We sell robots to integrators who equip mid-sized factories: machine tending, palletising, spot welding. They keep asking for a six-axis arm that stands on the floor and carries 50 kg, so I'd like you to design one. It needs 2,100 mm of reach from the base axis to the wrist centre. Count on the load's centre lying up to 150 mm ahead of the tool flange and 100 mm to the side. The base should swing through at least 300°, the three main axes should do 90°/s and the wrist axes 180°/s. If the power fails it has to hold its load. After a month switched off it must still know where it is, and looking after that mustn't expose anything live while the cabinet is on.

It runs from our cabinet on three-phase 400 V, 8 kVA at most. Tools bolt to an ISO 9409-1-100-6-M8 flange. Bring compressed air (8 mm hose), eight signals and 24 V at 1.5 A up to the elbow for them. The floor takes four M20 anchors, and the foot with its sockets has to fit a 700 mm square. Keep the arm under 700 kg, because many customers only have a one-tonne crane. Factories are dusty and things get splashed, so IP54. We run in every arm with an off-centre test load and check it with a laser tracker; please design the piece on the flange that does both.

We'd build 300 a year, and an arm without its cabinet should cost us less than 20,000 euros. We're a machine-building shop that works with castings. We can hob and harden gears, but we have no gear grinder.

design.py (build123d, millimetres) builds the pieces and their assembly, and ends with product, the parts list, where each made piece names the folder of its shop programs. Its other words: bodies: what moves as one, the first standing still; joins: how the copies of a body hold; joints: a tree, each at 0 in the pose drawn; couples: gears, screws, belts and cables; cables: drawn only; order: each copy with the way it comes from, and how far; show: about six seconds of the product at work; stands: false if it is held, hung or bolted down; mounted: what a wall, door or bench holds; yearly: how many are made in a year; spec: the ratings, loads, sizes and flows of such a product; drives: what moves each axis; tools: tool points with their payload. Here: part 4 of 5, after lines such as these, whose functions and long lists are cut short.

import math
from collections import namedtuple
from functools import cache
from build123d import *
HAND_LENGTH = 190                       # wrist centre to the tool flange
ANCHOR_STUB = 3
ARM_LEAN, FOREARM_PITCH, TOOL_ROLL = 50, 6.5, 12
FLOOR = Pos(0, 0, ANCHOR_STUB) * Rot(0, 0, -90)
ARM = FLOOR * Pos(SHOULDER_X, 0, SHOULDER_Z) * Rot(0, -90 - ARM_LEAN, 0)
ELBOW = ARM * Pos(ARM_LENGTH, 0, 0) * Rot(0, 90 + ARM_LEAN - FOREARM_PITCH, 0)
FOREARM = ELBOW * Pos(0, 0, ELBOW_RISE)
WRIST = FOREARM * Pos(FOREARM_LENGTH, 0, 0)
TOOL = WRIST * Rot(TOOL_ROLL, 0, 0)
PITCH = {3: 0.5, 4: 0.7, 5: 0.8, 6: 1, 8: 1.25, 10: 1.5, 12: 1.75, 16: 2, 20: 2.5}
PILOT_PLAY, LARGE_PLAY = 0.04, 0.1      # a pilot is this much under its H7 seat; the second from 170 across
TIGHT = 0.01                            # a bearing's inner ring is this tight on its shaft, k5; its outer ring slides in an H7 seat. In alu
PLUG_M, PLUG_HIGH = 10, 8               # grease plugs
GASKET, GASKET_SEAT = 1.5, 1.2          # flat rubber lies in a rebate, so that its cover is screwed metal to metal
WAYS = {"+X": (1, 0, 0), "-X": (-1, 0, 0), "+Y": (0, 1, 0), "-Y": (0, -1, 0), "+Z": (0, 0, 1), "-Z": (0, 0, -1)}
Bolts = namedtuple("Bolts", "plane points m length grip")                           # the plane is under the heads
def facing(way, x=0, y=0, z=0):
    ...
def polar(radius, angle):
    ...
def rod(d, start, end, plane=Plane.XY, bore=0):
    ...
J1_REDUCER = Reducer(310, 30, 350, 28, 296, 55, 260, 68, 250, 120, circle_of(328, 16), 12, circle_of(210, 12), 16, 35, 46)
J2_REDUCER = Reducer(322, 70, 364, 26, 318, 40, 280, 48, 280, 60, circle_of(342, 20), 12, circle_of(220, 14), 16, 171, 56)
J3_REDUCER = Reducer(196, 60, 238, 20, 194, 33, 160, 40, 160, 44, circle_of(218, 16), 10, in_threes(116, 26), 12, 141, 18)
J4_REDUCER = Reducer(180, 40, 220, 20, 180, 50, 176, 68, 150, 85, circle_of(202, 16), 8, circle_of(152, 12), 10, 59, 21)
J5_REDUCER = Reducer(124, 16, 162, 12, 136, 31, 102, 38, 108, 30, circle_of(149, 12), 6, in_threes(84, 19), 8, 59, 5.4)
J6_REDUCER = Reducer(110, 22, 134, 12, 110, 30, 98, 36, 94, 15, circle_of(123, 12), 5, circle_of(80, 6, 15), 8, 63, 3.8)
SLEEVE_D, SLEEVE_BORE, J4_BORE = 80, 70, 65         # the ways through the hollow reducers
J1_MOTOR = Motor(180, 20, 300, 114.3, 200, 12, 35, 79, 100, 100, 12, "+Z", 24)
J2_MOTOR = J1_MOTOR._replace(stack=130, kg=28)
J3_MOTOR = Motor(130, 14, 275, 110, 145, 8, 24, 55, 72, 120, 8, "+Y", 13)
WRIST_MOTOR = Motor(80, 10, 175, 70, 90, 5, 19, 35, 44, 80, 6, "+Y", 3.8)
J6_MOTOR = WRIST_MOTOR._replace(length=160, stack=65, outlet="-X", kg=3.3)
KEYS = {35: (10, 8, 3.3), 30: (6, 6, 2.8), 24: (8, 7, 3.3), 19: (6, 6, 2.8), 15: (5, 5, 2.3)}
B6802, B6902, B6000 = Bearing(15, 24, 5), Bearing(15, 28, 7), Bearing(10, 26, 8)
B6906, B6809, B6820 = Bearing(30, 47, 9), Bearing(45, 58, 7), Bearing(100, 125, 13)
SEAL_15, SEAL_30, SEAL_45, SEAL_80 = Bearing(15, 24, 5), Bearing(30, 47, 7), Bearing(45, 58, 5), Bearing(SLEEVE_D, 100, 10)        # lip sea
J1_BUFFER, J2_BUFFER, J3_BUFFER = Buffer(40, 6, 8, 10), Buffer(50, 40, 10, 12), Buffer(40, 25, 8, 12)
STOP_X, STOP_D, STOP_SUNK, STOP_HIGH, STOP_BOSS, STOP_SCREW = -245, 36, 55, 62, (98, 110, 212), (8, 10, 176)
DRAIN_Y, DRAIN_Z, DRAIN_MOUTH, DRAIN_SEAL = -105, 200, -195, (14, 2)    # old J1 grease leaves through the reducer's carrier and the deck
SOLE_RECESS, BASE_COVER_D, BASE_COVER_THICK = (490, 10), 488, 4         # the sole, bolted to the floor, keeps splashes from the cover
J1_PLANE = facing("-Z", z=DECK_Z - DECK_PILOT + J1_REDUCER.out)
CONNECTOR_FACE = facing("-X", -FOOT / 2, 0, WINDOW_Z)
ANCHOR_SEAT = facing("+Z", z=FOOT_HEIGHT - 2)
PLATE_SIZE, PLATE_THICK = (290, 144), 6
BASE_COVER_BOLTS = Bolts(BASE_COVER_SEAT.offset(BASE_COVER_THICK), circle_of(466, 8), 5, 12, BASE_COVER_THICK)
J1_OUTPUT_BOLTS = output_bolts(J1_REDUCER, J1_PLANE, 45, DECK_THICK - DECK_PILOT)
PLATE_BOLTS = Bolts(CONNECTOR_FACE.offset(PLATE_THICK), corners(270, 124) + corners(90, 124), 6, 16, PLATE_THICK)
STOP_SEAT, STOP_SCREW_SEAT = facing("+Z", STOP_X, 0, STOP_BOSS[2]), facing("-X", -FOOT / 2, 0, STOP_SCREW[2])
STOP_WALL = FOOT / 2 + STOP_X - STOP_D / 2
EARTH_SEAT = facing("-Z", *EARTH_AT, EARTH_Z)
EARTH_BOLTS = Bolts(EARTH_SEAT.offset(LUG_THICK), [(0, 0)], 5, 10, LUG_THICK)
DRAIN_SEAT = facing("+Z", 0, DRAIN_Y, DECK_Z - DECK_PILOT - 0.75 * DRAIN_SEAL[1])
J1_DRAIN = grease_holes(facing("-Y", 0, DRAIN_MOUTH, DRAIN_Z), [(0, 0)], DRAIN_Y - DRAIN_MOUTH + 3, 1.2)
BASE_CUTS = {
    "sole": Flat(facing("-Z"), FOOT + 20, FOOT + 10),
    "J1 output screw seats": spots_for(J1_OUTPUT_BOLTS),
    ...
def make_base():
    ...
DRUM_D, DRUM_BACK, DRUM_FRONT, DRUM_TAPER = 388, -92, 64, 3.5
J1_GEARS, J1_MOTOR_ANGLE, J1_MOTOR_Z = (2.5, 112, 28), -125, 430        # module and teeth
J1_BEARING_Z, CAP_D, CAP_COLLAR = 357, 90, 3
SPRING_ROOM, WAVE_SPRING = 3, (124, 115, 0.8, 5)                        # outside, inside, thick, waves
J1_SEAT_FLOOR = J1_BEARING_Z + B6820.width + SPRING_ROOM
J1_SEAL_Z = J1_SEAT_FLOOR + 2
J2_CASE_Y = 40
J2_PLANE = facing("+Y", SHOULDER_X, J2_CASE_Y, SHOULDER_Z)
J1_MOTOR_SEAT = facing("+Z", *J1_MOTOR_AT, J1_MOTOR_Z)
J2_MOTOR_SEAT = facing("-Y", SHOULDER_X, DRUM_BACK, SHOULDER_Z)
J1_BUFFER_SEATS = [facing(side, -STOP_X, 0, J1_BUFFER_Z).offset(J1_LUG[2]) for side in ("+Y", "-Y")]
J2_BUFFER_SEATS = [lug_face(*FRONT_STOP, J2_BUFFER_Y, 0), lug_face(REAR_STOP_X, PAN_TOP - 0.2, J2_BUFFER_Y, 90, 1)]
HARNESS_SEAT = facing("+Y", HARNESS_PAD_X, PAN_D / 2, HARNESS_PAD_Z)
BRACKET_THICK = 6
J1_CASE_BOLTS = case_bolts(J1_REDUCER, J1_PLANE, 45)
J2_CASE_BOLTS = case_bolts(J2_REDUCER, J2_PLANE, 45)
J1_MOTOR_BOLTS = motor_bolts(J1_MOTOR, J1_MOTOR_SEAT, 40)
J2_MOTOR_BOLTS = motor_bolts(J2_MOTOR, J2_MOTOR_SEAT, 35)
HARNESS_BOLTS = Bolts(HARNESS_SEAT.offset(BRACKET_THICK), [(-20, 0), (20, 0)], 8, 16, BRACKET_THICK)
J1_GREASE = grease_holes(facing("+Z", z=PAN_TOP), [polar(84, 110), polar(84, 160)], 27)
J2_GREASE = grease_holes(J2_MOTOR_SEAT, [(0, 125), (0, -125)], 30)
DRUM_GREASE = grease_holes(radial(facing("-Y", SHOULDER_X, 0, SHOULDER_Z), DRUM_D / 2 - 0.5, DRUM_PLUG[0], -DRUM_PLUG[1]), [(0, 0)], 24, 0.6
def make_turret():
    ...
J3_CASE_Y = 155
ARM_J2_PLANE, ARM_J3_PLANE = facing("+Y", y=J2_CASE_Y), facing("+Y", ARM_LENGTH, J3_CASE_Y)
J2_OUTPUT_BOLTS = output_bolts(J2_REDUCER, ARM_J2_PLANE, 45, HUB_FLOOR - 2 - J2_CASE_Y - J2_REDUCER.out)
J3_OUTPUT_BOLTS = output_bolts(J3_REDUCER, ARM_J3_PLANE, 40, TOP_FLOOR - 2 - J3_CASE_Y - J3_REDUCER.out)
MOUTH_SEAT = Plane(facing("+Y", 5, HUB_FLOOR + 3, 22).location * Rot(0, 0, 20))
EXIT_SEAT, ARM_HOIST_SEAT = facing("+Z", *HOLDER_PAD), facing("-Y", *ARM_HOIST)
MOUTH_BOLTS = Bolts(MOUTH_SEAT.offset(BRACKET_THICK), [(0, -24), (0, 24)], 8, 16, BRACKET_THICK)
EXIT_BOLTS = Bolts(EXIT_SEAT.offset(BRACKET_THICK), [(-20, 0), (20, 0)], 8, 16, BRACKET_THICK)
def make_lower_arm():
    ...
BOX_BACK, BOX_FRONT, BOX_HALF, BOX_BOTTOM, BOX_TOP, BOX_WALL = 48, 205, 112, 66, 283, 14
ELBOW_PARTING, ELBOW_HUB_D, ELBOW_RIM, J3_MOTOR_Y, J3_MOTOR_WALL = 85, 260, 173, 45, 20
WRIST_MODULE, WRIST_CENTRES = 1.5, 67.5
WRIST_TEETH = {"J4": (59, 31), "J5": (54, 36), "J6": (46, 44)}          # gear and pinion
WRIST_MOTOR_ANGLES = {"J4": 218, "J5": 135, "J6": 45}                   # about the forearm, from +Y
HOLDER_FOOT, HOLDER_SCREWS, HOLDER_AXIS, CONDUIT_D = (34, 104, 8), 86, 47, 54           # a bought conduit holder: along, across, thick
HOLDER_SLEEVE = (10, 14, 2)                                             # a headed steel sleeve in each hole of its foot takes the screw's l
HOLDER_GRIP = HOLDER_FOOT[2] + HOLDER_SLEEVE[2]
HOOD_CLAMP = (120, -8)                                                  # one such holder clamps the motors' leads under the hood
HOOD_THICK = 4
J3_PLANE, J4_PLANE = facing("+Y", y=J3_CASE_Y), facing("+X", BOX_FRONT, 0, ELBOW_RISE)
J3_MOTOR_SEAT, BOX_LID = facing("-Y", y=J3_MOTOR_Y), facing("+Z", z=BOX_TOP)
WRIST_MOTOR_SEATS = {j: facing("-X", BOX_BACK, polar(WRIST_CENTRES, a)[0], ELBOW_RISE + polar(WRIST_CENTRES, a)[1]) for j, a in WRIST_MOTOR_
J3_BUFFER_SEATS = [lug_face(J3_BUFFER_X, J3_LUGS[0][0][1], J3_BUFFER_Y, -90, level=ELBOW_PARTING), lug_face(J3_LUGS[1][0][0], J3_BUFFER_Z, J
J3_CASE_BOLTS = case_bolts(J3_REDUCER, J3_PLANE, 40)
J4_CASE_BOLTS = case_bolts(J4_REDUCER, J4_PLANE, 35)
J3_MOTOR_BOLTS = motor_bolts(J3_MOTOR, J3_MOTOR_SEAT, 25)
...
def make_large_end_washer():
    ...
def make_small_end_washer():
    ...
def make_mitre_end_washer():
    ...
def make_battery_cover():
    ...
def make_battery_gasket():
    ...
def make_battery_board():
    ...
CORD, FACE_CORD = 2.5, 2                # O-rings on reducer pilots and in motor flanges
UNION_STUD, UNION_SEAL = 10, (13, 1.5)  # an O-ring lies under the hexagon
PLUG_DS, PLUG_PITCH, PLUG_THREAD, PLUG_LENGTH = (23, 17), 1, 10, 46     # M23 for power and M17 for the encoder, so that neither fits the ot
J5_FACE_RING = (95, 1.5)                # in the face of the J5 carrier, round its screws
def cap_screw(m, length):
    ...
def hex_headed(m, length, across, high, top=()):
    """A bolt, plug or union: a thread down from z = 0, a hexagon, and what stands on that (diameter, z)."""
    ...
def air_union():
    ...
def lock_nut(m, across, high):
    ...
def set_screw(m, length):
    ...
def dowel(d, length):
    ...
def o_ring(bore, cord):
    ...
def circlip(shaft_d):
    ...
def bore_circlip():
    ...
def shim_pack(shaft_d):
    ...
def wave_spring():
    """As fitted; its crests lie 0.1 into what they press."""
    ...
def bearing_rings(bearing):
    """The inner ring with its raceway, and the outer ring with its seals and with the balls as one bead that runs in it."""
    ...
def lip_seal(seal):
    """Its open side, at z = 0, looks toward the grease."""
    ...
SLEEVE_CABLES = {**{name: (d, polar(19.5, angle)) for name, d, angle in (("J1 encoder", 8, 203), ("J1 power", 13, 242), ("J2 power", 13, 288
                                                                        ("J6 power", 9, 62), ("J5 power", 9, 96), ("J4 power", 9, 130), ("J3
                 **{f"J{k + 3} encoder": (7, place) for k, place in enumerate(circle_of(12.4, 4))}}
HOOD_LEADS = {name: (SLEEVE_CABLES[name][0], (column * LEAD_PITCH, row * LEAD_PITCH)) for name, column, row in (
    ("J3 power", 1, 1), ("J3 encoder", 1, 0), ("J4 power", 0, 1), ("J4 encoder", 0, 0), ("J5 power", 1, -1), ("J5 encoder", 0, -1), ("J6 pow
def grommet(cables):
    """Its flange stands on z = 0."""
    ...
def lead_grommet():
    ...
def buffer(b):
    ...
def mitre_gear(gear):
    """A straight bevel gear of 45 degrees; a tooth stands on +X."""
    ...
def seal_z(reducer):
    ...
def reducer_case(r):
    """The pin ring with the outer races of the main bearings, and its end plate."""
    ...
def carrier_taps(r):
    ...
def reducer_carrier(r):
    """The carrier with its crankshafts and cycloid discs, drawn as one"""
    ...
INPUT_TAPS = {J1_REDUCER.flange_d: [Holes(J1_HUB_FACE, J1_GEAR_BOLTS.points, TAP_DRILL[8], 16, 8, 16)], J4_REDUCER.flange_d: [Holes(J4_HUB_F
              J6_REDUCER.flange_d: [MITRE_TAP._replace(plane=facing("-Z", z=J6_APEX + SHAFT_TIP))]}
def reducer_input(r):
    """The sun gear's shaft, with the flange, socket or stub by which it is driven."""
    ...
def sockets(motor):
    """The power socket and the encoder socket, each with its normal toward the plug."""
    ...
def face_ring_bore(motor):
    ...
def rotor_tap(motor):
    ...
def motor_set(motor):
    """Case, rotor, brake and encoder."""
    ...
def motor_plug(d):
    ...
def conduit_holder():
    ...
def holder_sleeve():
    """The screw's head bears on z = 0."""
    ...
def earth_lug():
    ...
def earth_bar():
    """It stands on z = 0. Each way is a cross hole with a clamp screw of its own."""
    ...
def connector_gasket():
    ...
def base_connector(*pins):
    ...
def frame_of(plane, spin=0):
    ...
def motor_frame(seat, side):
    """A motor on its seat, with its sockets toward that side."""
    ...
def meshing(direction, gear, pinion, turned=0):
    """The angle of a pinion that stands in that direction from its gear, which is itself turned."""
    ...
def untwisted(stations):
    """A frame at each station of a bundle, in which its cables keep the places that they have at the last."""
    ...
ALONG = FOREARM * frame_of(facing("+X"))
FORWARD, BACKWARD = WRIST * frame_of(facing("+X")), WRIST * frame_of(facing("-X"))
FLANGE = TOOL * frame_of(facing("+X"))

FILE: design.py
REDUCERS = {
    "J1": (J1_REDUCER, FLOOR * frame_of(J1_PLANE), FLOOR * frame_of(J1_PLANE)),         # sizes, place of the case, place of the carrier
    "J2": (J2_REDUCER, FLOOR * frame_of(J2_PLANE), ARM * frame_of(ARM_J2_PLANE)),
    "J3": (J3_REDUCER, ELBOW * frame_of(J3_PLANE), ARM * frame_of(ARM_J3_PLANE)),
    "J4": (J4_REDUCER, ELBOW * frame_of(J4_PLANE), FOREARM * frame_of(FOREARM_J4_PLANE)),
    "J5": (J5_REDUCER, WRIST * frame_of(J5_PLANE), WRIST * frame_of(J5_PLANE)),
    "J6": (J6_REDUCER, WRIST * frame_of(J6_PLANE), TOOL * frame_of(J6_PLANE)),
}
CASES, CARRIERS = ({j: entry[k] for j, entry in REDUCERS.items()} for k in (1, 2))
MOTORS = {"J1": J1_MOTOR, "J2": J2_MOTOR, "J3": J3_MOTOR, "J4": WRIST_MOTOR, "J5": WRIST_MOTOR, "J6": J6_MOTOR}
STATORS = {"J1": FLOOR * motor_frame(J1_MOTOR_SEAT, "-X"), "J2": FLOOR * motor_frame(J2_MOTOR_SEAT, "+Z"), "J3": ELBOW * motor_frame(J3_MOTOR_SEAT, "-X"),
           **{j: ELBOW * motor_frame(WRIST_MOTOR_SEATS[j], side) for j, side in (("J4", "-Y"), ("J5", "-Y"), ("J6", "+Z"))}}
ROTORS = {"J1": FLOOR * frame_of(J1_MOTOR_SEAT, meshing(J1_MOTOR_ANGLE, *J1_GEARS[1:])) * Rot(180, 0, 0),
          "J2": CASES["J2"] * Pos(0, 0, DRUM_BACK - J2_CASE_Y), "J3": CASES["J3"] * Pos(0, 0, J3_MOTOR_Y - J3_CASE_Y),
          **{j: ALONG * Pos(*polar(WRIST_CENTRES, a), BOX_BACK) * Rot(0, 0, meshing(a, *WRIST_TEETH[j])) for j, a in WRIST_MOTOR_ANGLES.items()}}
J5_MITRE = WRIST * frame_of(facing("+Y"), 180 / LARGE_MITRE.count)
J6_MITRE = FORWARD * Pos(0, 0, CROSS_X)
CROSSES = [WRIST * frame_of(facing("-Y", x)) for x in (0, CROSS_X)]
CROSS_SHAFTS = [place * Rot(0, 0, 180 / SMALL_MITRE.count) for place in CROSSES]
LARGE_MITRES, SMALL_MITRES = [BACKWARD, J5_MITRE], [BACKWARD, *CROSS_SHAFTS, J6_MITRE]
IDLER_PLACE = WRIST * frame_of(facing("-Y", CROSS_X / 2), meshing(0, CROSS_TEETH, CROSS_TEETH, 180 / SMALL_MITRE.count))
PLATE = FLOOR * frame_of(CONNECTOR_FACE)
BOARD_PLACE, BATTERY_PLACE = PLATE * Pos(*BOARD_AT, STANDOFF[1]), PLATE * Pos(BATTERY_U, 0, PLATE_THICK)
HARNESS_PLACE = FLOOR * Plane(HARNESS_SEAT.origin + Vector(HARNESS_MIDDLE, 0, -HARNESS_EDGE), (0, 0, 1), (0, 1, 0)).location
MOUTH_PLACE, EXIT_PLACE = ARM * frame_of(MOUTH_SEAT) * Pos(-MOUTH_EDGE, 0), ARM * frame_of(EXIT_SEAT)
STAY_PLACE, HOOD_PLACE = ELBOW * Pos(*STAY_AT, BOX_TOP) * Rot(0, 0, 180), ELBOW * Pos(*HOOD_AT, BOX_TOP)
HOLDERS = [HARNESS_PLACE * HARNESS_WING_AT * leg_frames(HARNESS_WING)[1] * Pos(HARNESS_HOLDER, 0, BRACKET_THICK) * Rot(0, 0, HARNESS_LEAN),
           MOUTH_PLACE * leg_frames(MOUTH_BRACKET)[2] * Pos(MOUTH_HOLDER, 0, BRACKET_THICK),
           EXIT_PLACE * Pos(*EXIT_HOLDER, BRACKET_THICK), STAY_PLACE * leg_frames(STAY)[2] * Pos(STAY_HOLDER, 0, BRACKET_THICK),
           FLOOR * Pos(*BASE_CLAMP, SOLE_RECESS[1]), ELBOW * Pos(*HOOD_CLAMP, BOX_TOP + HOOD_THICK) * Rot(0, 0, -90)]
BUNDLE = untwisted([((BASE_CLAMP[0] + HOLDER_FOOT[0] / 2, BASE_CLAMP[1], SOLE_RECESS[1] + HOLDER_AXIS), WAYS["+X"]), *BASE_LOOP])
GROMMETS = [BUNDLE[0], FLOOR * Pos(0, 0, CAP_TOP), HOLDERS[5] * frame_of(facing("+X", HOLDER_FOOT[0] / 2, 0, HOLDER_AXIS))]
# Air and the tool's signals enter at the base, pass the turret's shelf, and come out of the hood.
SHELF_UNIONS = [HARNESS_PLACE * leg_frames(HARNESS_BRACKET)[1] * Pos(HARNESS_SHELF, v, BRACKET_THICK) for v in HARNESS_UNIONS]
HOOD_OUTLETS = [HOOD_PLACE * leg_frames(HOOD)[1] * Pos(*place) * Rot(180, 0, 0) for place in HOOD_UNIONS]
AIR_UNIONS, TOOL_SOCKETS = [PLATE * Pos(*UNION_AT, PLATE_THICK), HOOD_OUTLETS[1], SHELF_UNIONS[0]], [HOOD_OUTLETS[0], SHELF_UNIONS[1]]
POWER_PLUGS, ENCODER_PLUGS = ([STATORS[j] * sockets(motor)[k].location for j, motor in MOTORS.items()] for k in (0, 1))
SPLINE_SLEEVES, SPLINE_RINGS = ({c: [frame * Pos(0, 0, z - back) for frame, z in zip((ALONG, BACKWARD), ends)] for c, ends in SHOULDERS.items()} for back in (SPLINE_OVER, RING_BACK))
CLIPS = {30: [ALONG * Pos(0, 0, J5_CLIP_X), BACKWARD * Pos(0, 0, INPUT_CLIP_Z)], 15: [ALONG * Pos(0, 0, J6_CLIP_X), BACKWARD * Pos(0, 0, INNER_CLIP_Z)]}
SHIMS = {gear.bore: [clip * Pos(0, 0, -SHIM) for clip in CLIPS[gear.bore]] + [place * Pos(0, 0, gear.back) for place in mitres] for gear, mitres in ((LARGE_MITRE, LARGE_MITRES), (SMALL_MITRE, SMALL_MITRES))}
WASHER_Z = {j: J1_WASHER_Z if j == "J1" else z for j, z in PINION_ENDS.items()}
HOLDER_BOLTS = Bolts(facing("+Z", z=HOLDER_GRIP), [(0, side * HOLDER_SCREWS / 2) for side in (-1, 1)], 6, 16, HOLDER_GRIP)


def places(frame, pattern):
    return [frame * pattern.plane.location * Pos(*point) for point in pattern.points]


def end_screw(joint, length):
    thick = (LARGE_WASHER if joint == "J1" else SMALL_WASHER)[2]
    return Bolts(facing("+Z", z=WASHER_Z[joint] + thick), [(0, 0)], MOTORS[joint].end_m, length, thick), ROTORS[joint]


# Cap screws 12.9 by name: their pattern, and the frames in which it stands. In aluminium they get the torque of grade 8.8: M5 6 N m, M6 10 N m, M8 25 N m, M10 49 N m.
SCREWS = {
    "Connector plate screw": (PLATE_BOLTS, FLOOR), "Connector screw": (CONNECTOR_BOLTS, FLOOR), "Board screw": (BOARD_BOLTS, FLOOR), "Earth screw": (EARTH_BOLTS, FLOOR),
    "Earth bar screw": (EARTH_BAR_BOLTS, PLATE), "Battery cover screw": (BATTERY_BOLTS, FLOOR), "Base cover screw": (BASE_COVER_BOLTS, FLOOR),
    "J1 case screw": (J1_CASE_BOLTS, FLOOR), "J1 output screw": (J1_OUTPUT_BOLTS, FLOOR), "J1 gear screw": (J1_GEAR_BOLTS, FLOOR), "Sleeve screw": (SLEEVE_BOLTS, FLOOR),
    "J1 motor screw": (J1_MOTOR_BOLTS, FLOOR), "J1 pinion screw": end_screw("J1", 45), "Harness bracket screw": (HARNESS_BOLTS, FLOOR),
    "J2 case screw": (J2_CASE_BOLTS, FLOOR), "J2 motor screw": (J2_MOTOR_BOLTS, FLOOR), "J2 output screw": (J2_OUTPUT_BOLTS, ARM),
    "Mouth bracket screw": (MOUTH_BOLTS, ARM), "Exit bracket screw": (EXIT_BOLTS, ARM), "Holder screw": (HOLDER_BOLTS, *HOLDERS[:5]),
    "J3 case screw": (J3_CASE_BOLTS, ELBOW), "J3 motor screw": (J3_MOTOR_BOLTS, ELBOW), "J3 output screw": (J3_OUTPUT_BOLTS, ARM),
    "Hood screw": (HOOD_BOLTS, ELBOW), "Hood foot screw": (HOOD_FOOT_BOLTS, ELBOW), "Stay screw": (STAY_BOLTS, ELBOW),
    "J4 case screw": (J4_CASE_BOLTS, ELBOW), "J4 gear screw": (J4_GEAR_BOLTS, ALONG), "J4 output screw": (J4_OUTPUT_BOLTS, FOREARM),
    **{f"{j} motor screw": (bolts, ELBOW) for j, bolts in WRIST_MOTOR_BOLTS.items()},
    "J4 pinion screw": end_screw("J4", 45), "J5 pinion screw": end_screw("J5", 30), "J6 pinion screw": end_screw("J6", 20),
    "Wrist screw": (WRIST_BOLTS, FOREARM), "Input cartridge screw": (CARTRIDGE_BOLTS, WRIST), "J5 output screw": (J5_OUTPUT_BOLTS, WRIST), "J5 case screw": (J5_CASE_BOLTS, WRIST),
    "Mitre end screw": (MITRE_BOLTS, *SMALL_MITRES), "Cross cartridge screw": (CROSS_BOLTS, WRIST), "Gear cover screw": (COVER_BOLTS, WRIST), "J6 case screw": (J6_CASE_BOLTS, WRIST),
    "Tool flange screw": (FLANGE_BOLTS, FLANGE), "Load lever screw": (LEVER_BOLTS, FLANGE), "Test weight screw": (WEIGHT_BOLTS, FLANGE),
}
# Each grease room has an inlet and an outlet, which is open while it is filled. The spur gears beside the wrist are packed under their cover.
GREASE = [spot for frame, *rows in ((FLOOR, J1_GREASE, J2_GREASE, DRUM_GREASE), (ELBOW, J3_GREASE, *BOX_GREASE), (WRIST, *WRIST_GREASE, *HAND_GREASE), (FLOOR, J1_DRAIN))
          for row in rows for spot in places(frame, row)]
EARTH_LUG = FLOOR * frame_of(EARTH_SEAT)
ANCHORS = places(FLOOR, BASE_CUTS["anchor holes"])
ANCHOR_WASHER = (37, 21, 3)
ANCHOR_LENGTH = ANCHOR_SEAT.origin.Z + ANCHOR_WASHER[2] + ANCHOR_STUB
LOCK_NUT = (UNION_M, 17, 4)
LOCK_NUTS = [place * Pos(0, 0, -thick) * Rot(180, 0, 0) for place, thick in zip(AIR_UNIONS + TOOL_SOCKETS, (PLATE_THICK, *(HOOD_THICK, BRACKET_THICK) * 2))]
BEARINGS = {
    "6820": (B6820, [FLOOR * Pos(0, 0, J1_BEARING_Z)]),
    "6906": (B6906, [*(ALONG * Pos(0, 0, x) for x in J5_BEARINGS_X), *(BACKWARD * Pos(0, 0, z) for z in INPUT_BEARINGS_Z)]),
    "6802": (B6802, [*(ALONG * Pos(0, 0, x) for x in J6_BEARINGS_X), *(BACKWARD * Pos(0, 0, z) for z in INNER_BEARINGS_Z)]),
    "6902": (B6902, [place * Pos(0, 0, z) for place in CROSSES for z in CROSS_BEARINGS_Z]),
    "6809": (B6809, [CROSSES[0] * Pos(0, 0, BARREL_HALF - SEAL_45.width - B6809.width)]),
    "6000": (B6000, [IDLER_PLACE * Pos(0, 0, IDLER_BEARING_Z)]),
}


def screw_places(name):
    bolts, *frames = SCREWS[name]
    return [place for frame in frames for place in places(frame, bolts)]


def each(shape, spots):
    return [spot * shape for spot in spots]


screw_shape, motor_shapes = cache(cap_screw), cache(motor_set)


def screws(name):
    return each(screw_shape(SCREWS[name][0].m, SCREWS[name][0].length), screw_places(name))


def rings(number, which):
    return each(bearing_rings(BEARINGS[number][0])[which], BEARINGS[number][1])


def motor_part(which, *joints):
    return [(ROTORS if which == 1 else STATORS)[j] * motor_shapes(MOTORS[j])[which] for j in joints]


def motor_rings(*joints):
    return each(o_ring(face_ring_bore(MOTORS[joints[0]]), FACE_CORD), [STATORS[j] * Pos(0, 0, -FACE_CORD / 4) for j in joints])


def reducer_ring(joint):
    reducer = REDUCERS[joint][0]
    return CASES[joint] * Pos(0, 0, seal_z(reducer)) * o_ring(reducer.back_d - 4, CORD)


if __name__ == "__main__":
    assembly = Compound(children=[
        FLOOR * make_base(),  # Base-1
        *each(washer(*ANCHOR_WASHER), ANCHORS),  # Anchor washer
        *each(hex_headed(20, ANCHOR_LENGTH, 30, 12.5), [spot * Pos(0, 0, ANCHOR_WASHER[2]) for spot in ANCHORS]),  # Anchor bolt
        FLOOR * frame_of(STOP_SEAT) * make_stop_post(),  # Stop post-1
        FLOOR * frame_of(STOP_SCREW_SEAT) * Pos(0, 0, STOP_SCREW[1] - STOP_WALL - PILOT_PLAY / 2) * set_screw(*STOP_SCREW[:2]),  # Stop screw-1
        FLOOR * frame_of(DRAIN_SEAT) * Pos(0, 0, 0.375 * DRAIN_SEAL[1]) * o_ring(*DRAIN_SEAL),  # Drain O-ring-1
        FLOOR * Pos(0, 0, SOLE_RECESS[1] - BASE_COVER_THICK) * make_base_cover(),  # Base cover-1
        *screws("Base cover screw"),  # Base cover screw
        PLATE * Pos(0, 0, -GASKET_SEAT) * make_plate_gasket(),  # Plate gasket-1
        PLATE * make_connector_plate(),  # Connector plate-1
        *screws("Connector plate screw"),  # Connector plate screw
        PLATE * Pos(CONNECTORS_U[0], 0, PLATE_THICK) * base_connector(*POWER_PINS.values()),  # Power connector-1
        PLATE * Pos(CONNECTORS_U[1], 0, PLATE_THICK) * base_connector(),  # Signal connector-1
        *each(connector_gasket(), [PLATE * Pos(u, 0, PLATE_THICK) for u in CONNECTORS_U]),  # Connector gasket
        *screws("Connector screw"),  # Connector screw
        PLATE * frame_of(facing("-Z", EARTH_BAR_U)) * earth_bar(),  # Earth bar-1
        *screws("Earth bar screw"),  # Earth bar screw
        EARTH_LUG * earth_lug(),  # Earth lug-1
        *screws("Earth screw"),  # Earth screw
        *each(rod(STANDOFF[0], 0, STANDOFF[1], bore=3), [PLATE * Pos(*p) for p in BOARD_POINTS]),  # Standoff
        BOARD_PLACE * make_battery_board(),  # Battery board-1
        *screws("Board screw"),  # Board screw
        PLATE * Pos(*LEAD_AT) * lead_grommet(),  # Battery grommet-1
        BATTERY_PLACE * make_battery_gasket(),  # Battery gasket-1
        BATTERY_PLACE * make_battery_cover(),  # Battery cover-1
        *screws("Battery cover screw"),  # Battery cover screw
        *each(air_union(), AIR_UNIONS[:2]),  # Air union
        AIR_UNIONS[2] * air_union(),  # Air feed-through-1
        *each(o_ring(*UNION_SEAL), [place * Pos(0, 0, 0.4 * UNION_SEAL[1]) for place in AIR_UNIONS]),  # Union O-ring
        TOOL_SOCKETS[0] * hex_headed(UNION_M, UNION_STUD, 17, 5, (15, 18)),  # Tool signal socket-1
        TOOL_SOCKETS[1] * hex_headed(UNION_M, UNION_STUD, 17, 5, (15, 22)),  # Tool signal feed-through-1
        *each(lock_nut(*LOCK_NUT), LOCK_NUTS),  # Lock nut
        CASES["J1"] * reducer_case(J1_REDUCER),  # J1 reducer case-1
        CARRIERS["J1"] * reducer_carrier(J1_REDUCER),  # J1 reducer carrier-1
        CASES["J1"] * reducer_input(J1_REDUCER),  # J1 reducer input-1
        reducer_ring("J1"),  # J1 reducer O-ring-1
        *screws("J1 case screw"),  # J1 case screw
        *screws("J1 output screw"),  # J1 output screw
        FLOOR * make_j1_centre_gear(),  # J1 centre gear-1
        *screws("J1 gear screw"),  # J1 gear screw
        *rings("6820", 0),  # Bearing 6820 inner ring
        *rings("6820", 1),  # Bearing 6820 outer ring
        FLOOR * Pos(0, 0, J1_SEAT_FLOOR - SPRING_ROOM) * wave_spring(),  # Wave spring-1
        FLOOR * Pos(0, 0, J1_SEAL_Z) * lip_seal(SEAL_80),  # Sleeve lip seal-1
        FLOOR * make_sleeve_cap(),  # Sleeve cap-1
        FLOOR * make_cable_sleeve(),  # Cable sleeve-1
        FLOOR * Pos(0, 0, SLEEVE_SEAL_Z) * o_ring(SLEEVE_D - 4, CORD),  # Sleeve O-ring-1
        *each(grommet(SLEEVE_CABLES), GROMMETS[:2]),  # Cable grommet
        GROMMETS[2] * grommet(HOOD_LEADS),  # Hood grommet-1
        *screws("Sleeve screw"),  # Sleeve screw
        FLOOR * make_turret(),  # Turret-1
        *motor_part(0, "J1"),  # J1 motor
        *motor_part(1, "J1"),  # J1 rotor
        *motor_part(2, "J1"),  # J1 brake
        *motor_part(3, "J1"),  # J1 encoder
        *motor_rings("J1", "J2"),  # Large motor O-ring
        *screws("J1 motor screw"),  # J1 motor screw
        ROTORS["J1"] * make_j1_pinion(),  # J1 pinion-1
        ROTORS["J1"] * Pos(0, 0, WASHER_Z["J1"]) * make_large_end_washer(),  # Large end washer-1
        *screws("J1 pinion screw"),  # J1 pinion screw
        *each(buffer(J1_BUFFER), [FLOOR * frame_of(seat) for seat in J1_BUFFER_SEATS]),  # J1 buffer
        *each(buffer(J2_BUFFER), [FLOOR * frame_of(seat) for seat in J2_BUFFER_SEATS]),  # J2 buffer
        *each(buffer(J3_BUFFER), [ELBOW * frame_of(seat) for seat in J3_BUFFER_SEATS]),  # J3 buffer
        *each(set_screw(PLUG_M, PLUG_HIGH), [spot * Pos(0, 0, -2) for spot in GREASE]),  # Grease plug
        HARNESS_PLACE * make_harness_bracket(),  # Harness bracket-1
        *screws("Harness bracket screw"),  # Harness bracket screw
        CASES["J2"] * reducer_case(J2_REDUCER),  # J2 reducer case-1
        CARRIERS["J2"] * reducer_carrier(J2_REDUCER),  # J2 reducer carrier-1
        CASES["J2"] * reducer_input(J2_REDUCER),  # J2 reducer input-1
        reducer_ring("J2"),  # J2 reducer O-ring-1
        *screws("J2 case screw"),  # J2 case screw
        *screws("J2 output screw"),  # J2 output screw
        *motor_part(0, "J2"),  # J2 motor
        *motor_part(1, "J2"),  # J2 rotor
        *motor_part(2, "J2"),  # J2 brake
        *motor_part(3, "J2"),  # J2 encoder
        *screws("J2 motor screw"),  # J2 motor screw
        ARM * make_lower_arm(),  # Lower arm-1
        MOUTH_PLACE * make_mouth_bracket(),  # Mouth bracket-1
        *screws("Mouth bracket screw"),  # Mouth bracket screw
        EXIT_PLACE * make_exit_bracket(),  # Exit bracket-1
        *screws("Exit bracket screw"),  # Exit bracket screw
        *each(conduit_holder(), HOLDERS),  # Conduit holder
        *each(holder_sleeve(), [spot for place in HOLDERS for spot in places(place, HOLDER_BOLTS)]),  # Holder sleeve
        *screws("Holder screw"),  # Holder screw
        CASES["J3"] * reducer_case(J3_REDUCER),  # J3 reducer case-1
        CARRIERS["J3"] * reducer_carrier(J3_REDUCER),  # J3 reducer carrier-1
        CASES["J3"] * reducer_input(J3_REDUCER),  # J3 reducer input-1
        reducer_ring("J3"),  # J3 reducer O-ring-1
        *screws("J3 case screw"),  # J3 case screw
        *screws("J3 output screw"),  # J3 output screw
        *motor_part(0, "J3"),  # J3 motor
        *motor_part(1, "J3"),  # J3 rotor
        *motor_part(2, "J3"),  # J3 brake

        *motor_part(3, "J3"),  # J3 encoder
        *motor_rings("J3"),  # J3 motor O-ring
        *screws("J3 motor screw"),  # J3 motor screw
        ELBOW * make_elbow_housing(),  # Elbow housing-1
        HOOD_PLACE * make_cable_hood(),  # Cable hood-1
        *screws("Hood screw"),  # Hood screw
        *screws("Hood foot screw"),  # Hood foot screw
        STAY_PLACE * make_conduit_stay(),  # Conduit stay-1
        *screws("Stay screw"),  # Stay screw
        *motor_part(0, "J4"),  # J4 motor
        *motor_part(1, "J4"),  # J4 rotor
        *motor_part(2, "J4"),  # J4 brake
        *motor_part(3, "J4"),  # J4 encoder
        *motor_part(0, "J5"),  # J5 motor
        *motor_part(1, "J5"),  # J5 rotor
        *motor_part(2, "J5"),  # J5 brake
        *motor_part(3, "J5"),  # J5 encoder
        *motor_part(0, "J6"),  # J6 motor
        *motor_part(1, "J6"),  # J6 rotor
        *motor_part(2, "J6"),  # J6 brake
        *motor_part(3, "J6"),  # J6 encoder
        *motor_rings("J4", "J5", "J6"),  # Wrist motor O-ring
        *screws("J4 motor screw"),  # J4 motor screw
        *screws("J5 motor screw"),  # J5 motor screw
        *screws("J6 motor screw"),  # J6 motor screw
        ROTORS["J4"] * make_j4_pinion(),  # J4 pinion-1
        ROTORS["J5"] * make_j5_pinion(),  # J5 pinion-1
        ROTORS["J6"] * make_j6_pinion(),  # J6 pinion-1
        *each(make_small_end_washer(), [ROTORS[j] * Pos(0, 0, WASHER_Z[j]) for j in WRIST_TEETH]),  # Small end washer
        *screws("J4 pinion screw"),  # J4 pinion screw
        *screws("J5 pinion screw"),  # J5 pinion screw
        *screws("J6 pinion screw"),  # J6 pinion screw
        *each(motor_plug(PLUG_DS[0]), POWER_PLUGS),  # Motor plug
        *each(motor_plug(PLUG_DS[1]), ENCODER_PLUGS),  # Encoder plug
        CASES["J4"] * reducer_case(J4_REDUCER),  # J4 reducer case-1
        CARRIERS["J4"] * reducer_carrier(J4_REDUCER),  # J4 reducer carrier-1
        CASES["J4"] * reducer_input(J4_REDUCER),  # J4 reducer input-1
        reducer_ring("J4"),  # J4 reducer O-ring-1
        *screws("J4 case screw"),  # J4 case screw
        *screws("J4 output screw"),  # J4 output screw
        ALONG * make_j4_centre_gear(),  # J4 centre gear-1
        *screws("J4 gear screw"),  # J4 gear screw
        ALONG * make_j5_gear_shaft(),  # J5 gear shaft-1
        ALONG * make_j6_gear_shaft(),  # J6 gear shaft-1
        *rings("6906", 0),  # Bearing 6906 inner ring
        *rings("6906", 1),  # Bearing 6906 outer ring
        *rings("6802", 0),  # Bearing 6802 inner ring
        *rings("6802", 1),  # Bearing 6802 outer ring
        ALONG * make_j5_gear_spacer(),  # J5 gear spacer-1
        ALONG * make_j6_gear_spacer(),  # J6 gear spacer-1
        *each(shim_pack(30), SHIMS[30]),  # Shim pack 30
        *each(shim_pack(15), SHIMS[15]),  # Shim pack 15
        *each(circlip(30), CLIPS[30]),  # Circlip 30
        *each(circlip(15), CLIPS[15]),  # Circlip 15
        *each(lip_seal(SEAL_30), [ALONG * Pos(0, 0, J5_SEAL_X), BACKWARD * Pos(0, 0, INPUT_SEAL_Z)]),  # J5 shaft seal
        *each(lip_seal(SEAL_15), [ALONG * Pos(0, 0, J5_SHAFT_END - SEAL_15.width), BACKWARD * Pos(0, 0, J5_INPUT_END - SEAL_15.width)]),  # J6 shaft seal
        FOREARM * make_forearm(),  # Forearm-1
        ALONG * make_outer_drive_tube(),  # Outer drive tube-1
        ALONG * make_inner_drive_tube(),  # Inner drive tube-1
        *each(make_outer_spline_sleeve(), SPLINE_SLEEVES[J5_COUPLING]),  # Outer spline sleeve
        *each(make_inner_spline_sleeve(), SPLINE_SLEEVES[J6_COUPLING]),  # Inner spline sleeve
        *each(o_ring(J5_COUPLING.ring_bore, RING_CORD), SPLINE_RINGS[J5_COUPLING]),  # Outer spline O-ring
        *each(o_ring(J6_COUPLING.ring_bore, RING_CORD), SPLINE_RINGS[J6_COUPLING]),  # Inner spline O-ring
        WRIST * make_wrist_body(),  # Wrist body-1
        *screws("Wrist screw"),  # Wrist screw
        FORWARD * Pos(WRIST_PCD / 2, 0, WRIST_JOINT - WRIST_DOWEL[1] / 2) * dowel(*WRIST_DOWEL),  # Wrist dowel-1
        BACKWARD * make_input_cartridge(),  # Input cartridge-1
        BACKWARD * Pos(0, 0, CARTRIDGE_SEAL_Z) * o_ring(CARTRIDGE_SEAT_D - 4, CORD),  # Cartridge O-ring-1
        *screws("Input cartridge screw"),  # Input cartridge screw
        BACKWARD * make_j5_input_shaft(),  # J5 input shaft-1
        BACKWARD * make_j6_input_shaft(),  # J6 input shaft-1
        BACKWARD * make_j5_input_spacer(),  # J5 input spacer-1
        BACKWARD * make_j6_input_spacer(),  # J6 input spacer-1
        *each(mitre_gear(LARGE_MITRE), LARGE_MITRES),  # Large mitre gear
        *each(key_shape(LARGE_KEYSEAT), LARGE_MITRES),  # Large key
        *each(set_screw(5, 8), [place * frame_of(facing("-X", (TIGHT - LARGE_MITRE.bore) / 2 - 8, 0, SET_SCREW_Z)) for place in LARGE_MITRES]),  # Mitre set screw
        *each(mitre_gear(SMALL_MITRE), SMALL_MITRES),  # Small mitre gear
        *each(key_shape(SMALL_KEYSEAT), SMALL_MITRES),  # Small key
        *each(make_mitre_end_washer(), [place * Pos(MITRE_BOLTS.plane.origin) for place in SMALL_MITRES]),  # Mitre end washer
        *screws("Mitre end screw"),  # Mitre end screw
        CASES["J5"] * reducer_case(J5_REDUCER),  # J5 reducer case-1
        CARRIERS["J5"] * reducer_carrier(J5_REDUCER),  # J5 reducer carrier-1
        CASES["J5"] * Rot(0, 0, -180 / LARGE_MITRE.count) * reducer_input(J5_REDUCER),  # J5 reducer input-1
        reducer_ring("J5"),  # J5 reducer O-ring-1
        CARRIERS["J5"] * Pos(0, 0, J5_REDUCER.out - 0.375 * J5_FACE_RING[1]) * o_ring(*J5_FACE_RING),  # J5 carrier O-ring-1
        *screws("J5 output screw"),  # J5 output screw
        WRIST * frame_of(facing("+Y")) * make_j5_cover(),  # J5 cover-1
        *screws("J5 case screw"),  # J5 case screw
        WRIST * make_tilting_housing(),  # Tilting housing-1
        *rings("6809", 0),  # Bearing 6809 inner ring
        *rings("6809", 1),  # Bearing 6809 outer ring
        CROSSES[0] * Pos(0, 0, BARREL_HALF - SEAL_45.width) * lip_seal(SEAL_45),  # Trunnion seal-1
        *each(make_cross_cartridge(), CROSSES),  # Cross cartridge
        *screws("Cross cartridge screw"),  # Cross cartridge screw
        *rings("6902", 0),  # Bearing 6902 inner ring
        *rings("6902", 1),  # Bearing 6902 outer ring
        *each(make_cross_gear_shaft(), CROSS_SHAFTS),  # Cross gear shaft
        *each(make_cross_spacer(), CROSS_SHAFTS),  # Cross spacer
        IDLER_PLACE * make_idler_pin(),  # Idler pin-1
        IDLER_PLACE * make_idler_gear(),  # Idler gear-1
        *rings("6000", 0),  # Bearing 6000 inner ring
        *rings("6000", 1),  # Bearing 6000 outer ring
        IDLER_PLACE * Pos(0, 0, IDLER_CLIP_Z) * circlip(10),  # Circlip 10-1
        IDLER_PLACE * Pos(0, 0, IDLER_CLIP_Z) * bore_circlip(),  # Circlip 26-1
        WRIST * frame_of(CHEEK) * make_cover_gasket(),  # Cover gasket-1
        WRIST * frame_of(CHEEK) * make_gear_cover(),  # Gear cover-1
        *screws("Gear cover screw"),  # Gear cover screw
        CASES["J6"] * reducer_case(J6_REDUCER),  # J6 reducer case-1
        CARRIERS["J6"] * reducer_carrier(J6_REDUCER),  # J6 reducer carrier-1
        CASES["J6"] * reducer_input(J6_REDUCER),  # J6 reducer input-1
        reducer_ring("J6"),  # J6 reducer O-ring-1
        *screws("J6 case screw"),  # J6 case screw
        FLANGE * make_tool_flange(),  # Tool flange-1
        *screws("Tool flange screw"),  # Tool flange screw
        FLANGE * Pos(0, 0, HAND_LENGTH - ISO_RECESS[1]) * make_centring_ring(),  # Centring ring-1
        FLANGE * Pos(ISO_PCD / 2, 0, HAND_LENGTH - 8) * dowel(ISO_DOWEL, 20),  # Tool dowel-1
        FLANGE * make_load_lever(),  # Load lever-1
        *screws("Load lever screw"),  # Load lever screw
        FLANGE * frame_of(WEIGHT_FACE) * make_test_weight(),  # Test weight-1
        *screws("Test weight screw"),  # Test weight screw
        FLANGE * frame_of(WEIGHT_FACE.offset(WEIGHT_HIGH)) * make_reflector_nest(),  # Reflector nest-1
    ])


# ================================================================ the product
YELLOW, BLACK, DARK, GREY = "#eeb000 paint", "#1c1c1e paint", "blackened steel", "zinc steel"
# The aluminium castings are heat-treated to T6 before they are machined
IRON, ALLOY, GEAR_STEEL, SHAFT_STEEL, SHEET = "ductile iron", "aluminium A356", "case-hardening steel 16MnCr5", "alloy steel 42CrMo4", "mild steel S235"
PLAIN_STEEL = "structural steel S355"
MADE = {
    "Base": (IRON, YELLOW), "Turret": (IRON, YELLOW), "Lower arm": (IRON, YELLOW), "Elbow housing": (ALLOY, YELLOW), "Forearm": (ALLOY, YELLOW), "Wrist body": (ALLOY, YELLOW),
    "Tilting housing": (IRON, YELLOW), "J5 cover": ("aluminium 6061-T6", YELLOW), "Gear cover": ("aluminium 6061-T6", YELLOW),
    **{name: ("rubber NBR", "black rubber") for name in ("Cover gasket", "Plate gasket", "Battery gasket")}, "Battery cover": ("ABS V0", "black plastic"),
    **{name: (GEAR_STEEL, "steel") for name in ("J1 centre gear", "J1 pinion", "J4 centre gear", "J4 pinion", "J5 pinion", "J6 pinion", "J5 gear shaft", "J6 gear shaft", "Cross gear shaft", "Idler gear")},
    **{name: (GEAR_STEEL, "steel") for name in ("J5 input shaft", "J6 input shaft", "Outer spline sleeve", "Inner spline sleeve")}, "Idler pin": (SHAFT_STEEL, "steel"),
    **{name: ("steel C45", DARK) for name in ("Cable sleeve", "Sleeve cap", "Input cartridge", "Cross cartridge", "Centring ring", "Reflector nest")},
    **{name: (PLAIN_STEEL, DARK) for name in ("Stop post", "Outer drive tube", "Inner drive tube")}, **{f"{pair} spacer": (PLAIN_STEEL, "steel") for pair in SPACERS},
    "Tool flange": (SHAFT_STEEL, DARK), "Load lever": (SHEET, BLACK), "Test weight": (PLAIN_STEEL, BLACK), "Mouth bracket": (SHEET, BLACK), "Exit bracket": (SHEET, BLACK), "Connector plate": (SHEET, GREY), "Battery board": ("FR4", "green plastic"),
    **{name: (SHEET, GREY) for name in ("Base cover", "Harness bracket", "Conduit stay", "Cable hood", "Large end washer", "Small end washer", "Mitre end washer")},
}
# Power in kW, rated torque and brake torque in N m, top speed in rpm. The wrist's motors give their power at 3000 rpm, the others at 2000.
RATINGS = {"J1": (4, 19, 37, 3000), "J2": (5.5, 26, 52, 3000), "J3": (2.5, 12, 24, 3000), "J4": (1, 3.2, 6, 4500), "J5": (1, 3.2, 6, 4500), "J6": (0.75, 2.4, 4.5, 4500)}
FIRST_STAGE = {"J1": J1_GEARS[1] / J1_GEARS[2], "J2": 1, "J3": 1, **{j: gear / pinion for j, (gear, pinion) in WRIST_TEETH.items()}}
EFFICIENCY, OVERLOAD = {j: 0.65 if j == "J4" else 0.8 for j in RATINGS}, 2.3         # the J4 reducer runs at a fifth of its rated torque, where it loses more
SPEEDS = {"J1": 125, "J2": 105, "J3": 125, "J4": 200, "J5": 200, "J6": 275}
PAINTED = ("J2 case screw", "J2 output screw", "J3 case screw", "J3 output screw", "J4 case screw", "J4 output screw", "Wrist screw", "J5 case screw", "J6 case screw", "Gear cover screw")


def point(frame, *p):
    return [round(v, 4) for v in (frame * Pos(*p or (0, 0, 0))).position]


def way(frame, name="+Z"):
    return [round(v, 7) for v in (frame * Pos(*WAYS.get(name, name))).position - frame.position]


def thread(male, d, start, end, pitch=None):
    return {"male": male, "d": d, "pitch": pitch or PITCH[d], "from": list(start), "to": list(end)}


def threads_of(*holes):
    return [thread(False, h.tap, point(h.plane.location, *p, 0), point(h.plane.location, *p, -h.thread)) for h in holes for p in h.points]


def stud(m, length, pitch=None):
    return [thread(True, m, (0, 0, 0), (0, 0, -length), pitch)]


def every(name, *numbers):
    return [f"{name}-{n}" for n in numbers or range(1, len(screw_places(name)) + 1)]


def one(*names):
    return [f"{name}-1" for name in names]


def inner(number, *copies):
    return every(f"Bearing {number} inner ring", *copies)


def outer(number, *copies):
    return every(f"Bearing {number} outer ring", *copies)


def bearing(number, copy):
    return inner(number, copy) + outer(number, copy)


def stator(j):
    return one(f"{j} motor", f"{j} brake", f"{j} encoder")


def reducer_unit(j):
    return one(f"{j} reducer case", f"{j} reducer carrier", f"{j} reducer input")


def reducer_pieces(j):
    r = REDUCERS[j][0]
    # Forearm, wrist and load hang on the J4 reducer alone, so its bearing sets its size, that of a Fine Cyclo C35. With 50 kg and the arm stretched it carries at most
    # 850 N m at rest, 2550 N m with J1 and J2 at their peak, and 3200 N m in an emergency stop.
    bearings = "angular-contact main bearings" + " for a tilting moment of 2850 N m, 5700 N m momentary," * (j == "J4")
    kind = {"J1": "hollow two-stage", "J4": "hollow"}.get(j, "two-stage")
    name = f"{j} {kind} cycloidal reducer, case {r.flange_d} mm, ratio {r.ratio}, with {bearings} and lip seal"
    return {f"{j} reducer case": {"bought": name, "material": "steel", "finish": YELLOW, "grams": r.kg * 380},
            f"{j} reducer carrier": {"bought": name, "material": "steel", "finish": YELLOW if j in ("J4", "J6") else "steel", "grams": r.kg * 560, "threads": threads_of(*carrier_taps(r))},
            f"{j} reducer input": {"bought": name, "material": "steel", "finish": "steel", "threads": threads_of(*INPUT_TAPS.get(r.flange_d, []))},
            f"{j} reducer O-ring": {"bought": f"ORING {r.back_d - 4}x{CORD}", "material": "rubber NBR"}}


def motor_pieces(j):
    motor, (kw, torque, brake, rpm) = MOTORS[j], RATINGS[j]
    # Every motor's shaft stands in a reducer's grease, so it is bought with the seal in its flange
    name = f"{j} AC servo motor 400 V {kw} kW, rated {torque} N m, {rpm} rpm max, with double-lip shaft seal, 24 V brake {brake} N m, multi-turn absolute encoder and thermistor as thermal protector"
    stubs = [thread(True, d, point(s.location, 0, 0, PLUG_THREAD), point(s.location), PLUG_PITCH) for s, d in zip(sockets(motor), PLUG_DS)]
    return {f"{j} motor": {"bought": name, "finish": BLACK, "grams": motor.kg * 640, "threads": stubs},
            f"{j} rotor": {"bought": name, "finish": "steel", "material": "steel", "grams": motor.kg * 240, "threads": threads_of(rotor_tap(motor))},
            f"{j} brake": {"bought": name, "finish": GREY, "grams": motor.kg * 105}, f"{j} encoder": {"bought": name, "finish": "green plastic", "grams": motor.kg * 15}}


def bearing_pieces(number):
    size = BEARINGS[number][0]
    name = f"sealed ball bearing {number}-2RS, clearance C3, {size.bore} x {size.d} x {size.width}"
    return {f"Bearing {number} {ring} ring": {"bought": name, "material": "bearing steel 100Cr6", "finish": "steel"} for ring in ("inner", "outer")}


def seal_piece(seal):
    return {"bought": f"rotary lip seal {seal.bore} x {seal.d} x {seal.width}", "material": "rubber FKM", "finish": "brown rubber"}


def buffer_piece(b, finish, grams):
    return {"bought": f"polyurethane stop buffer {b.d} x {b.high}, 92 Shore A, on a steel plate with M{b.m} stud", "finish": finish, "grams": grams, "threads": stud(b.m, b.stud)}


def plug_piece(d, kind, grams):
    return {"bought": f"M{d} {kind}", "material": "brass", "finish": "nickel", "grams": grams, "threads": [thread(False, d, (0, 0, 0), (0, 0, PLUG_THREAD), PLUG_PITCH)]}


def mitre_name(gear):
    return f"stock mitre gear, module {gear.module}, {gear.count} teeth, hardened, bore {gear.bore} with keyway {KEYS[gear.bore][0]} wide"


PIECES = {
    **{name: {"folder": name.lower().replace(" ", "_"), "material": material, "finish": finish} for name, (material, finish) in MADE.items()},
    **{name: {"bought": f"ISO4762 M{b.m}x{b.length}, 12.9" + ", with thread lock" * (name not in ("Earth screw", "Battery cover screw")), "finish": YELLOW if name in PAINTED else DARK} for name, (b, *_) in SCREWS.items()},
    **{name: piece for j in REDUCERS for name, piece in (reducer_pieces(j) | motor_pieces(j)).items()},
    **{name: piece for number in BEARINGS for name, piece in bearing_pieces(number).items()},
    **{f"{name} motor O-ring": {"bought": f"ORING {face_ring_bore(m)}x{FACE_CORD}", "material": "rubber NBR"} for name, m in (("Large", J1_MOTOR), ("J3", J3_MOTOR), ("Wrist", WRIST_MOTOR))},
    **{f"Circlip {d}": {"bought": f"circlip DIN 471 {d} x {thick}", "material": "spring steel", "finish": DARK, "flexible": True} for d, (_, thick, _) in CIRCLIPS.items()},
    "Circlip 26": {"bought": f"circlip DIN 472 {B6000.d} x {BORE_CIRCLIP[1]}", "material": "spring steel", "finish": DARK, "flexible": True},
    "Anchor bolt": {"bought": "floor anchor M20 with hexagon head", "material": "steel", "finish": GREY, "hosted": True},
    "Anchor washer": {"bought": "ISO7089 M20", "finish": DARK},
    "Standoff": {"bought": f"STANDOFF M3x{STANDOFF[1]}"},
    "Power connector": {"bought": "heavy-duty connector, size 16B bulkhead housing with two levers, modular insert 500 V, 34 pins and earth: 6 of 40 A, 20 of 16 A, 8 of 10 A, keyed", "finish": "grey paint", "grams": 320},
    "Signal connector": {"bought": "heavy-duty connector, size 16B bulkhead housing with two levers, insert 250 V 10 A, 72 pins, keyed", "finish": "grey paint", "grams": 300},
    "Connector gasket": {"bought": "flange gasket for a size 16B bulkhead housing", "material": "rubber NBR", "finish": "black rubber"},
    "Earth bar": {"bought": f"earth terminal bar on two feet, {EARTH_WAYS} screw terminals for 1 to 10 mm2", "material": "brass", "finish": "brass"},
    "Earth lug": {"bought": "crimp ring terminal DIN 46234 M5, 4 to 6 mm2", "material": "copper", "finish": "tin"},
    **{f"{name} O-ring": {"bought": f"ORING {bore}x{cord}", "material": "rubber NBR"} for name, (bore, cord) in (
        ("Sleeve", (SLEEVE_D - 4, CORD)), ("Cartridge", (CARTRIDGE_SEAT_D - 4, CORD)), ("J5 carrier", J5_FACE_RING), ("Drain", DRAIN_SEAL), ("Union", UNION_SEAL),
        ("Outer spline", (J5_COUPLING.ring_bore, RING_CORD)), ("Inner spline", (J6_COUPLING.ring_bore, RING_CORD)))},
    "Air union": {"bought": "bulkhead air coupling M12 x 1, for 8 mm hose, self-sealing", "material": "brass", "finish": "nickel", "grams": 30, "threads": stud(UNION_M, UNION_STUD, 1)},
    "Air feed-through": {"bought": "bulkhead union M12 x 1, for 8 mm hose on both sides", "material": "brass", "finish": "nickel", "grams": 30, "threads": stud(UNION_M, UNION_STUD, 1)},
    "Tool signal feed-through": {"bought": "M12 bulkhead feed-through, plug to socket, 17 pins of 1.5 A, keyed", "material": "brass", "finish": "nickel", "grams": 25, "threads": stud(UNION_M, UNION_STUD, 1)},
    "Tool signal socket": {"bought": "M12 panel socket, 17 pins of 1.5 A, keyed", "material": "brass", "finish": "nickel", "grams": 25, "threads": stud(UNION_M, UNION_STUD, 1)},
    "Lock nut": {"bought": "thin lock nut M12 x 1", "material": "brass", "finish": "nickel", "threads": [thread(False, UNION_M, (0, 0, 0), (0, 0, LOCK_NUT[2]), 1)]},
    "Motor plug": plug_piece(PLUG_DS[0], "servo power plug, 8 pins, keyed, 630 V 30 A", 95),
    "Encoder plug": plug_piece(PLUG_DS[1], "signal plug, 12 pins, keyed, 60 V 3 A", 50),
    "Sleeve lip seal": {**seal_piece(SEAL_80), "grams": 45}, "J5 shaft seal": seal_piece(SEAL_30), "J6 shaft seal": seal_piece(SEAL_15), "Trunnion seal": seal_piece(SEAL_45),
    **{name: {"bought": f"split cable grommet and strain relief with a flange, for {len(cables)} cables, {GROMMET_SEAT + 0.5:g} x {GROMMET_HIGH}", "material": "rubber NBR", "finish": "black rubber"}
       for name, cables in (("Cable grommet", SLEEVE_CABLES), ("Hood grommet", HOOD_LEADS))},
    "Battery grommet": {"bought": f"grommet for a {LEAD_D} mm lead, {LEAD_HOLE} mm hole and {PLATE_THICK} mm wall", "material": "rubber NBR", "finish": "black rubber"},
    "J1 buffer": buffer_piece(J1_BUFFER, "black plastic", 35), "J2 buffer": buffer_piece(J2_BUFFER, "#e09a00 plastic", 150), "J3 buffer": buffer_piece(J3_BUFFER, "#e09a00 plastic", 65),
    "Stop screw": {"bought": f"ISO4026 M{STOP_SCREW[0]}x{STOP_SCREW[1]}"},
    "Grease plug": {"bought": "hexagon socket plug M10, with sealing coat", "material": "steel", "finish": DARK, "threads": stud(PLUG_M, PLUG_HIGH)},
    "Conduit holder": {"bought": "hinged holder for corrugated conduit NW48", "material": "PA6", "finish": "black plastic", "grams": 110},
    "Holder sleeve": {"bought": f"headed compression limiter for M6, {HOLDER_SLEEVE[0]} x {HOLDER_FOOT[2]}, zinc-plated", "material": "steel", "finish": GREY},
    "Large mitre gear": {"bought": mitre_name(LARGE_MITRE), "material": GEAR_STEEL, "finish": DARK,
                         "threads": [thread(False, 5, (-LARGE_MITRE.hub_d / 2, 0, SET_SCREW_Z), (-LARGE_MITRE.bore / 2, 0, SET_SCREW_Z))]},
    "Small mitre gear": {"bought": mitre_name(SMALL_MITRE), "material": GEAR_STEEL, "finish": DARK},
    "Mitre set screw": {"bought": "ISO4026 M5x8"},
    **{f"Shim pack {d}": {"bought": f"pack of ground shim rings {d} x {outside}, made up to suit, {SHIM} mm nominal", "material": "steel", "finish": "steel"} for d, outside in SHIM_DS.items()},
    "Tool dowel": {"bought": f"ISO2338 {ISO_DOWEL}x20"},
    "Wrist dowel": {"bought": f"ISO2338 {WRIST_DOWEL[0]}x{WRIST_DOWEL[1]}"},
    "Large key": {"bought": f"parallel key DIN 6885 A 6 x 6 x {LARGE_KEY}", "material": "steel C45", "finish": "steel"},
    "Small key": {"bought": f"parallel key DIN 6885 A 5 x 5 x {SMALL_KEY}", "material": "steel C45", "finish": "steel"},
    "Wave spring": {"bought": "wave spring washer for bearing preload, {} x {} x {}, {} waves, free height 5.5, 200 N as fitted".format(*WAVE_SPRING), "material": "spring steel", "finish": DARK, "flexible": True},
}
PIECES["Reflector nest"]["threads"] = [thread(True, NEST_M, (0, 0, -3), (0, 0, -NEST_THREAD))]
PIECES["Test weight"]["threads"] = threads_of(WEIGHT_NEST)


def pinion_set(j, washer_copy):
    return one(f"{j} rotor", f"{j} pinion", f"{j} pinion screw") + [washer_copy]


def holder(k):
    return [f"Conduit holder-{k}", *every("Holder sleeve", 2 * k - 1, 2 * k), *every("Holder screw", 2 * k - 1, 2 * k)]


def large_mitre(k):
    return [f"{name}-{k}" for name in ("Large mitre gear", "Large key", "Mitre set screw")] + [f"Shim pack 30-{k + 2}"]


def small_mitre(k):
    return [f"{name}-{k}" for name in ("Small mitre gear", "Small key", "Mitre end washer", "Mitre end screw")] + [f"Shim pack 15-{k + 2}"]


BODIES = {
    "base": ["Base-1"],
    "turret": one("Turret", "J1 reducer case", "J1 reducer O-ring", "J2 reducer case", "J2 reducer O-ring", "Wave spring", "Sleeve lip seal", "Sleeve cap", "Harness bracket", "Air feed-through", "Tool signal feed-through")
    + stator("J1") + stator("J2") + outer("6820", 1) + holder(1) + ["Cable grommet-2", "Union O-ring-3"] + every("Lock nut", 3, 5) + every("Grease plug", 1, 2, 3, 4, 5)
    + [copy for name in ("J1 buffer", "J2 buffer", "Large motor O-ring", "Motor plug", "Encoder plug") for copy in every(name, 1, 2)]
    + every("J1 case screw") + every("J2 case screw") + every("J1 motor screw") + every("J2 motor screw") + every("Harness bracket screw"),
    "J1 gear": one("J1 reducer input", "J1 centre gear") + inner("6820", 1) + every("J1 gear screw"),
    "J1 rotor": pinion_set("J1", "Large end washer-1"),
    "lower arm": one("Lower arm", "J2 reducer carrier", "J3 reducer carrier", "Mouth bracket", "Exit bracket") + holder(2) + holder(3)
    + every("J2 output screw") + every("J3 output screw") + every("Mouth bracket screw") + every("Exit bracket screw"),
    "J2 rotor": one("J2 rotor", "J2 reducer input"),
    "elbow": one("Elbow housing", "J3 reducer case", "J3 reducer O-ring", "J4 reducer case", "J4 reducer O-ring", "J3 motor O-ring", "Cable hood", "Conduit stay", "Hood grommet", "Tool signal socket")
    + holder(4) + ["Conduit holder-6", "Air union-2", "Union O-ring-2"] + every("Holder sleeve", 11, 12) + every("Lock nut", 2, 4) + every("Grease plug", 6, 7, 8, 9)
    + [copy for j in ("J3", "J4", "J5", "J6") for copy in stator(j) + every(f"{j} motor screw")] + every("Wrist motor O-ring", 1, 2, 3) + every("Motor plug", 3, 4, 5, 6) + every("Encoder plug", 3, 4, 5, 6)
    + every("J3 buffer", 1, 2) + every("J3 case screw") + every("J4 case screw") + every("Hood screw") + every("Hood foot screw") + every("Stay screw"),
    "J3 rotor": one("J3 rotor", "J3 reducer input"),
    "J4 gear": one("J4 reducer input", "J4 centre gear", "J5 shaft seal") + outer("6906", 1, 2) + every("J4 gear screw"),
    "J4 rotor": pinion_set("J4", "Small end washer-1"),
    "J5 rotor": pinion_set("J5", "Small end washer-2"),
    "J6 rotor": pinion_set("J6", "Small end washer-3"),
    "forearm": one("Forearm", "J4 reducer carrier", "Wrist body", "Wrist dowel", "Input cartridge", "Cartridge O-ring", "J5 reducer carrier", "J5 carrier O-ring", "Trunnion seal")
    + ["J5 shaft seal-2"] + outer("6906", 3, 4) + outer("6809", 1) + every("Grease plug", 10, 11)
    + every("J4 output screw") + every("Wrist screw") + every("Input cartridge screw") + every("J5 output screw"),
    "J5 shaft": one("J5 gear shaft", "J5 gear spacer", "Outer drive tube", "J5 input shaft", "J5 input spacer") + large_mitre(1) + inner("6906", 1, 2, 3, 4) + outer("6802", 1, 2, 3, 4)
    + [copy for name in ("Shim pack 30", "Circlip 30", "J6 shaft seal", "Outer spline sleeve", "Outer spline O-ring") for copy in every(name, 1, 2)],
    "J5 input": ["J5 reducer input-1", *large_mitre(2)],
    "J6 shaft": one("J6 gear shaft", "J6 gear spacer", "Inner drive tube", "J6 input shaft", "J6 input spacer") + small_mitre(1) + inner("6802", 1, 2, 3, 4)
    + [copy for name in ("Shim pack 15", "Circlip 15", "Inner spline sleeve", "Inner spline O-ring") for copy in every(name, 1, 2)],
    "hand": one("Tilting housing", "J5 reducer case", "J5 reducer O-ring", "J5 cover", "J6 reducer case", "J6 reducer O-ring", "Idler pin", "Circlip 10", "Cover gasket", "Gear cover")
    + every("Cross cartridge", 1, 2) + inner("6809", 1) + outer("6902", 1, 2, 3, 4) + inner("6000", 1) + every("Grease plug", 12, 13)
    + every("J5 case screw") + every("J6 case screw") + every("Cross cartridge screw") + every("Gear cover screw"),
    "first cross shaft": ["Cross gear shaft-1", "Cross spacer-1", *small_mitre(2), *inner("6902", 1, 2)],
    "idler": ["Idler gear-1", "Circlip 26-1", *outer("6000", 1)],
    "second cross shaft": ["Cross gear shaft-2", "Cross spacer-2", *small_mitre(3), *inner("6902", 3, 4)],
    "J6 input": ["J6 reducer input-1", *small_mitre(4)],
    "flange": one("Tool flange", "J6 reducer carrier", "Centring ring", "Tool dowel", "Load lever", "Test weight", "Reflector nest") + every("Tool flange screw") + every("Load lever screw") + every("Test weight screw"),
}

# One ring of each bearing is pressed, and the other slides: here the bearings, and the shaft that is tight in them.
JOURNALS = [("6820", (1,), "J1 centre gear-1"), ("6906", (1, 2), "J5 gear shaft-1"), ("6906", (3, 4), "J5 input shaft-1"), ("6802", (1, 2), "J6 gear shaft-1"), ("6802", (3, 4), "J6 input shaft-1"),
            ("6902", (1, 2), "Cross gear shaft-1"), ("6902", (3, 4), "Cross gear shaft-2")]
JOINS = [
    *[[ring, shaft, "press"] for number, copies, shaft in JOURNALS for ring in inner(number, *copies)],
    [*outer("6809", 1), "Wrist body-1", "press"], [*outer("6000", 1), "Idler gear-1", "press"],
    *[[f"Standoff-{k}", "Connector plate-1", "press"] for k in (1, 2, 3, 4)],
    *[[f"{piece}-{k}", seat, "press"] for piece, *seats in (
        ("Large key", "J5 input shaft-1", "J5 reducer input-1"), ("Small key", "J6 input shaft-1", "Cross gear shaft-1", "Cross gear shaft-2", "J6 reducer input-1"),
        ("Sleeve lip seal", "Turret-1"), ("Sleeve cap", "Turret-1"), ("Idler pin", "Tilting housing-1"), ("Tool dowel", "Tool flange-1"), ("Wrist dowel", "Wrist body-1"),
        ("J5 shaft seal", "J4 centre gear-1", "Input cartridge-1"), ("J6 shaft seal", "J5 gear shaft-1", "J5 input shaft-1"), ("Trunnion seal", "Wrist body-1"),
        ("Cable grommet", "Conduit holder-5", "Sleeve cap-1"), ("Hood grommet", "Conduit holder-6"), ("Battery grommet", "Connector plate-1")) for k, seat in enumerate(seats, 1)],
    *[[f"{name} spline sleeve-{k}", f"{name} drive tube-1", "press"] for name in ("Outer", "Inner") for k in (1, 2)],
    *[[sleeve, f"Conduit holder-{k}", "press"] for k in range(1, len(HOLDERS) + 1) for sleeve in every("Holder sleeve", 2 * k - 1, 2 * k)],
    *[[clip, shaft, "snap"] for clip, shaft in (("Circlip 30-1", "J5 gear shaft-1"), ("Circlip 30-2", "J5 input shaft-1"), ("Circlip 15-1", "J6 gear shaft-1"),
                                                ("Circlip 15-2", "J6 input shaft-1"), ("Circlip 10-1", "Idler pin-1"), ("Circlip 26-1", "Idler gear-1"))],
]


def hinge(name, on, moves, frame, axis="+Z", limits=None):
    return {"name": name, "type": "hinge", "on": on, "moves": moves, "at": point(frame), "axis": way(frame, axis), **({"range": limits} if limits else {})}


ELBOW_DOWN = ARM_LEAN - FOREARM_PITCH
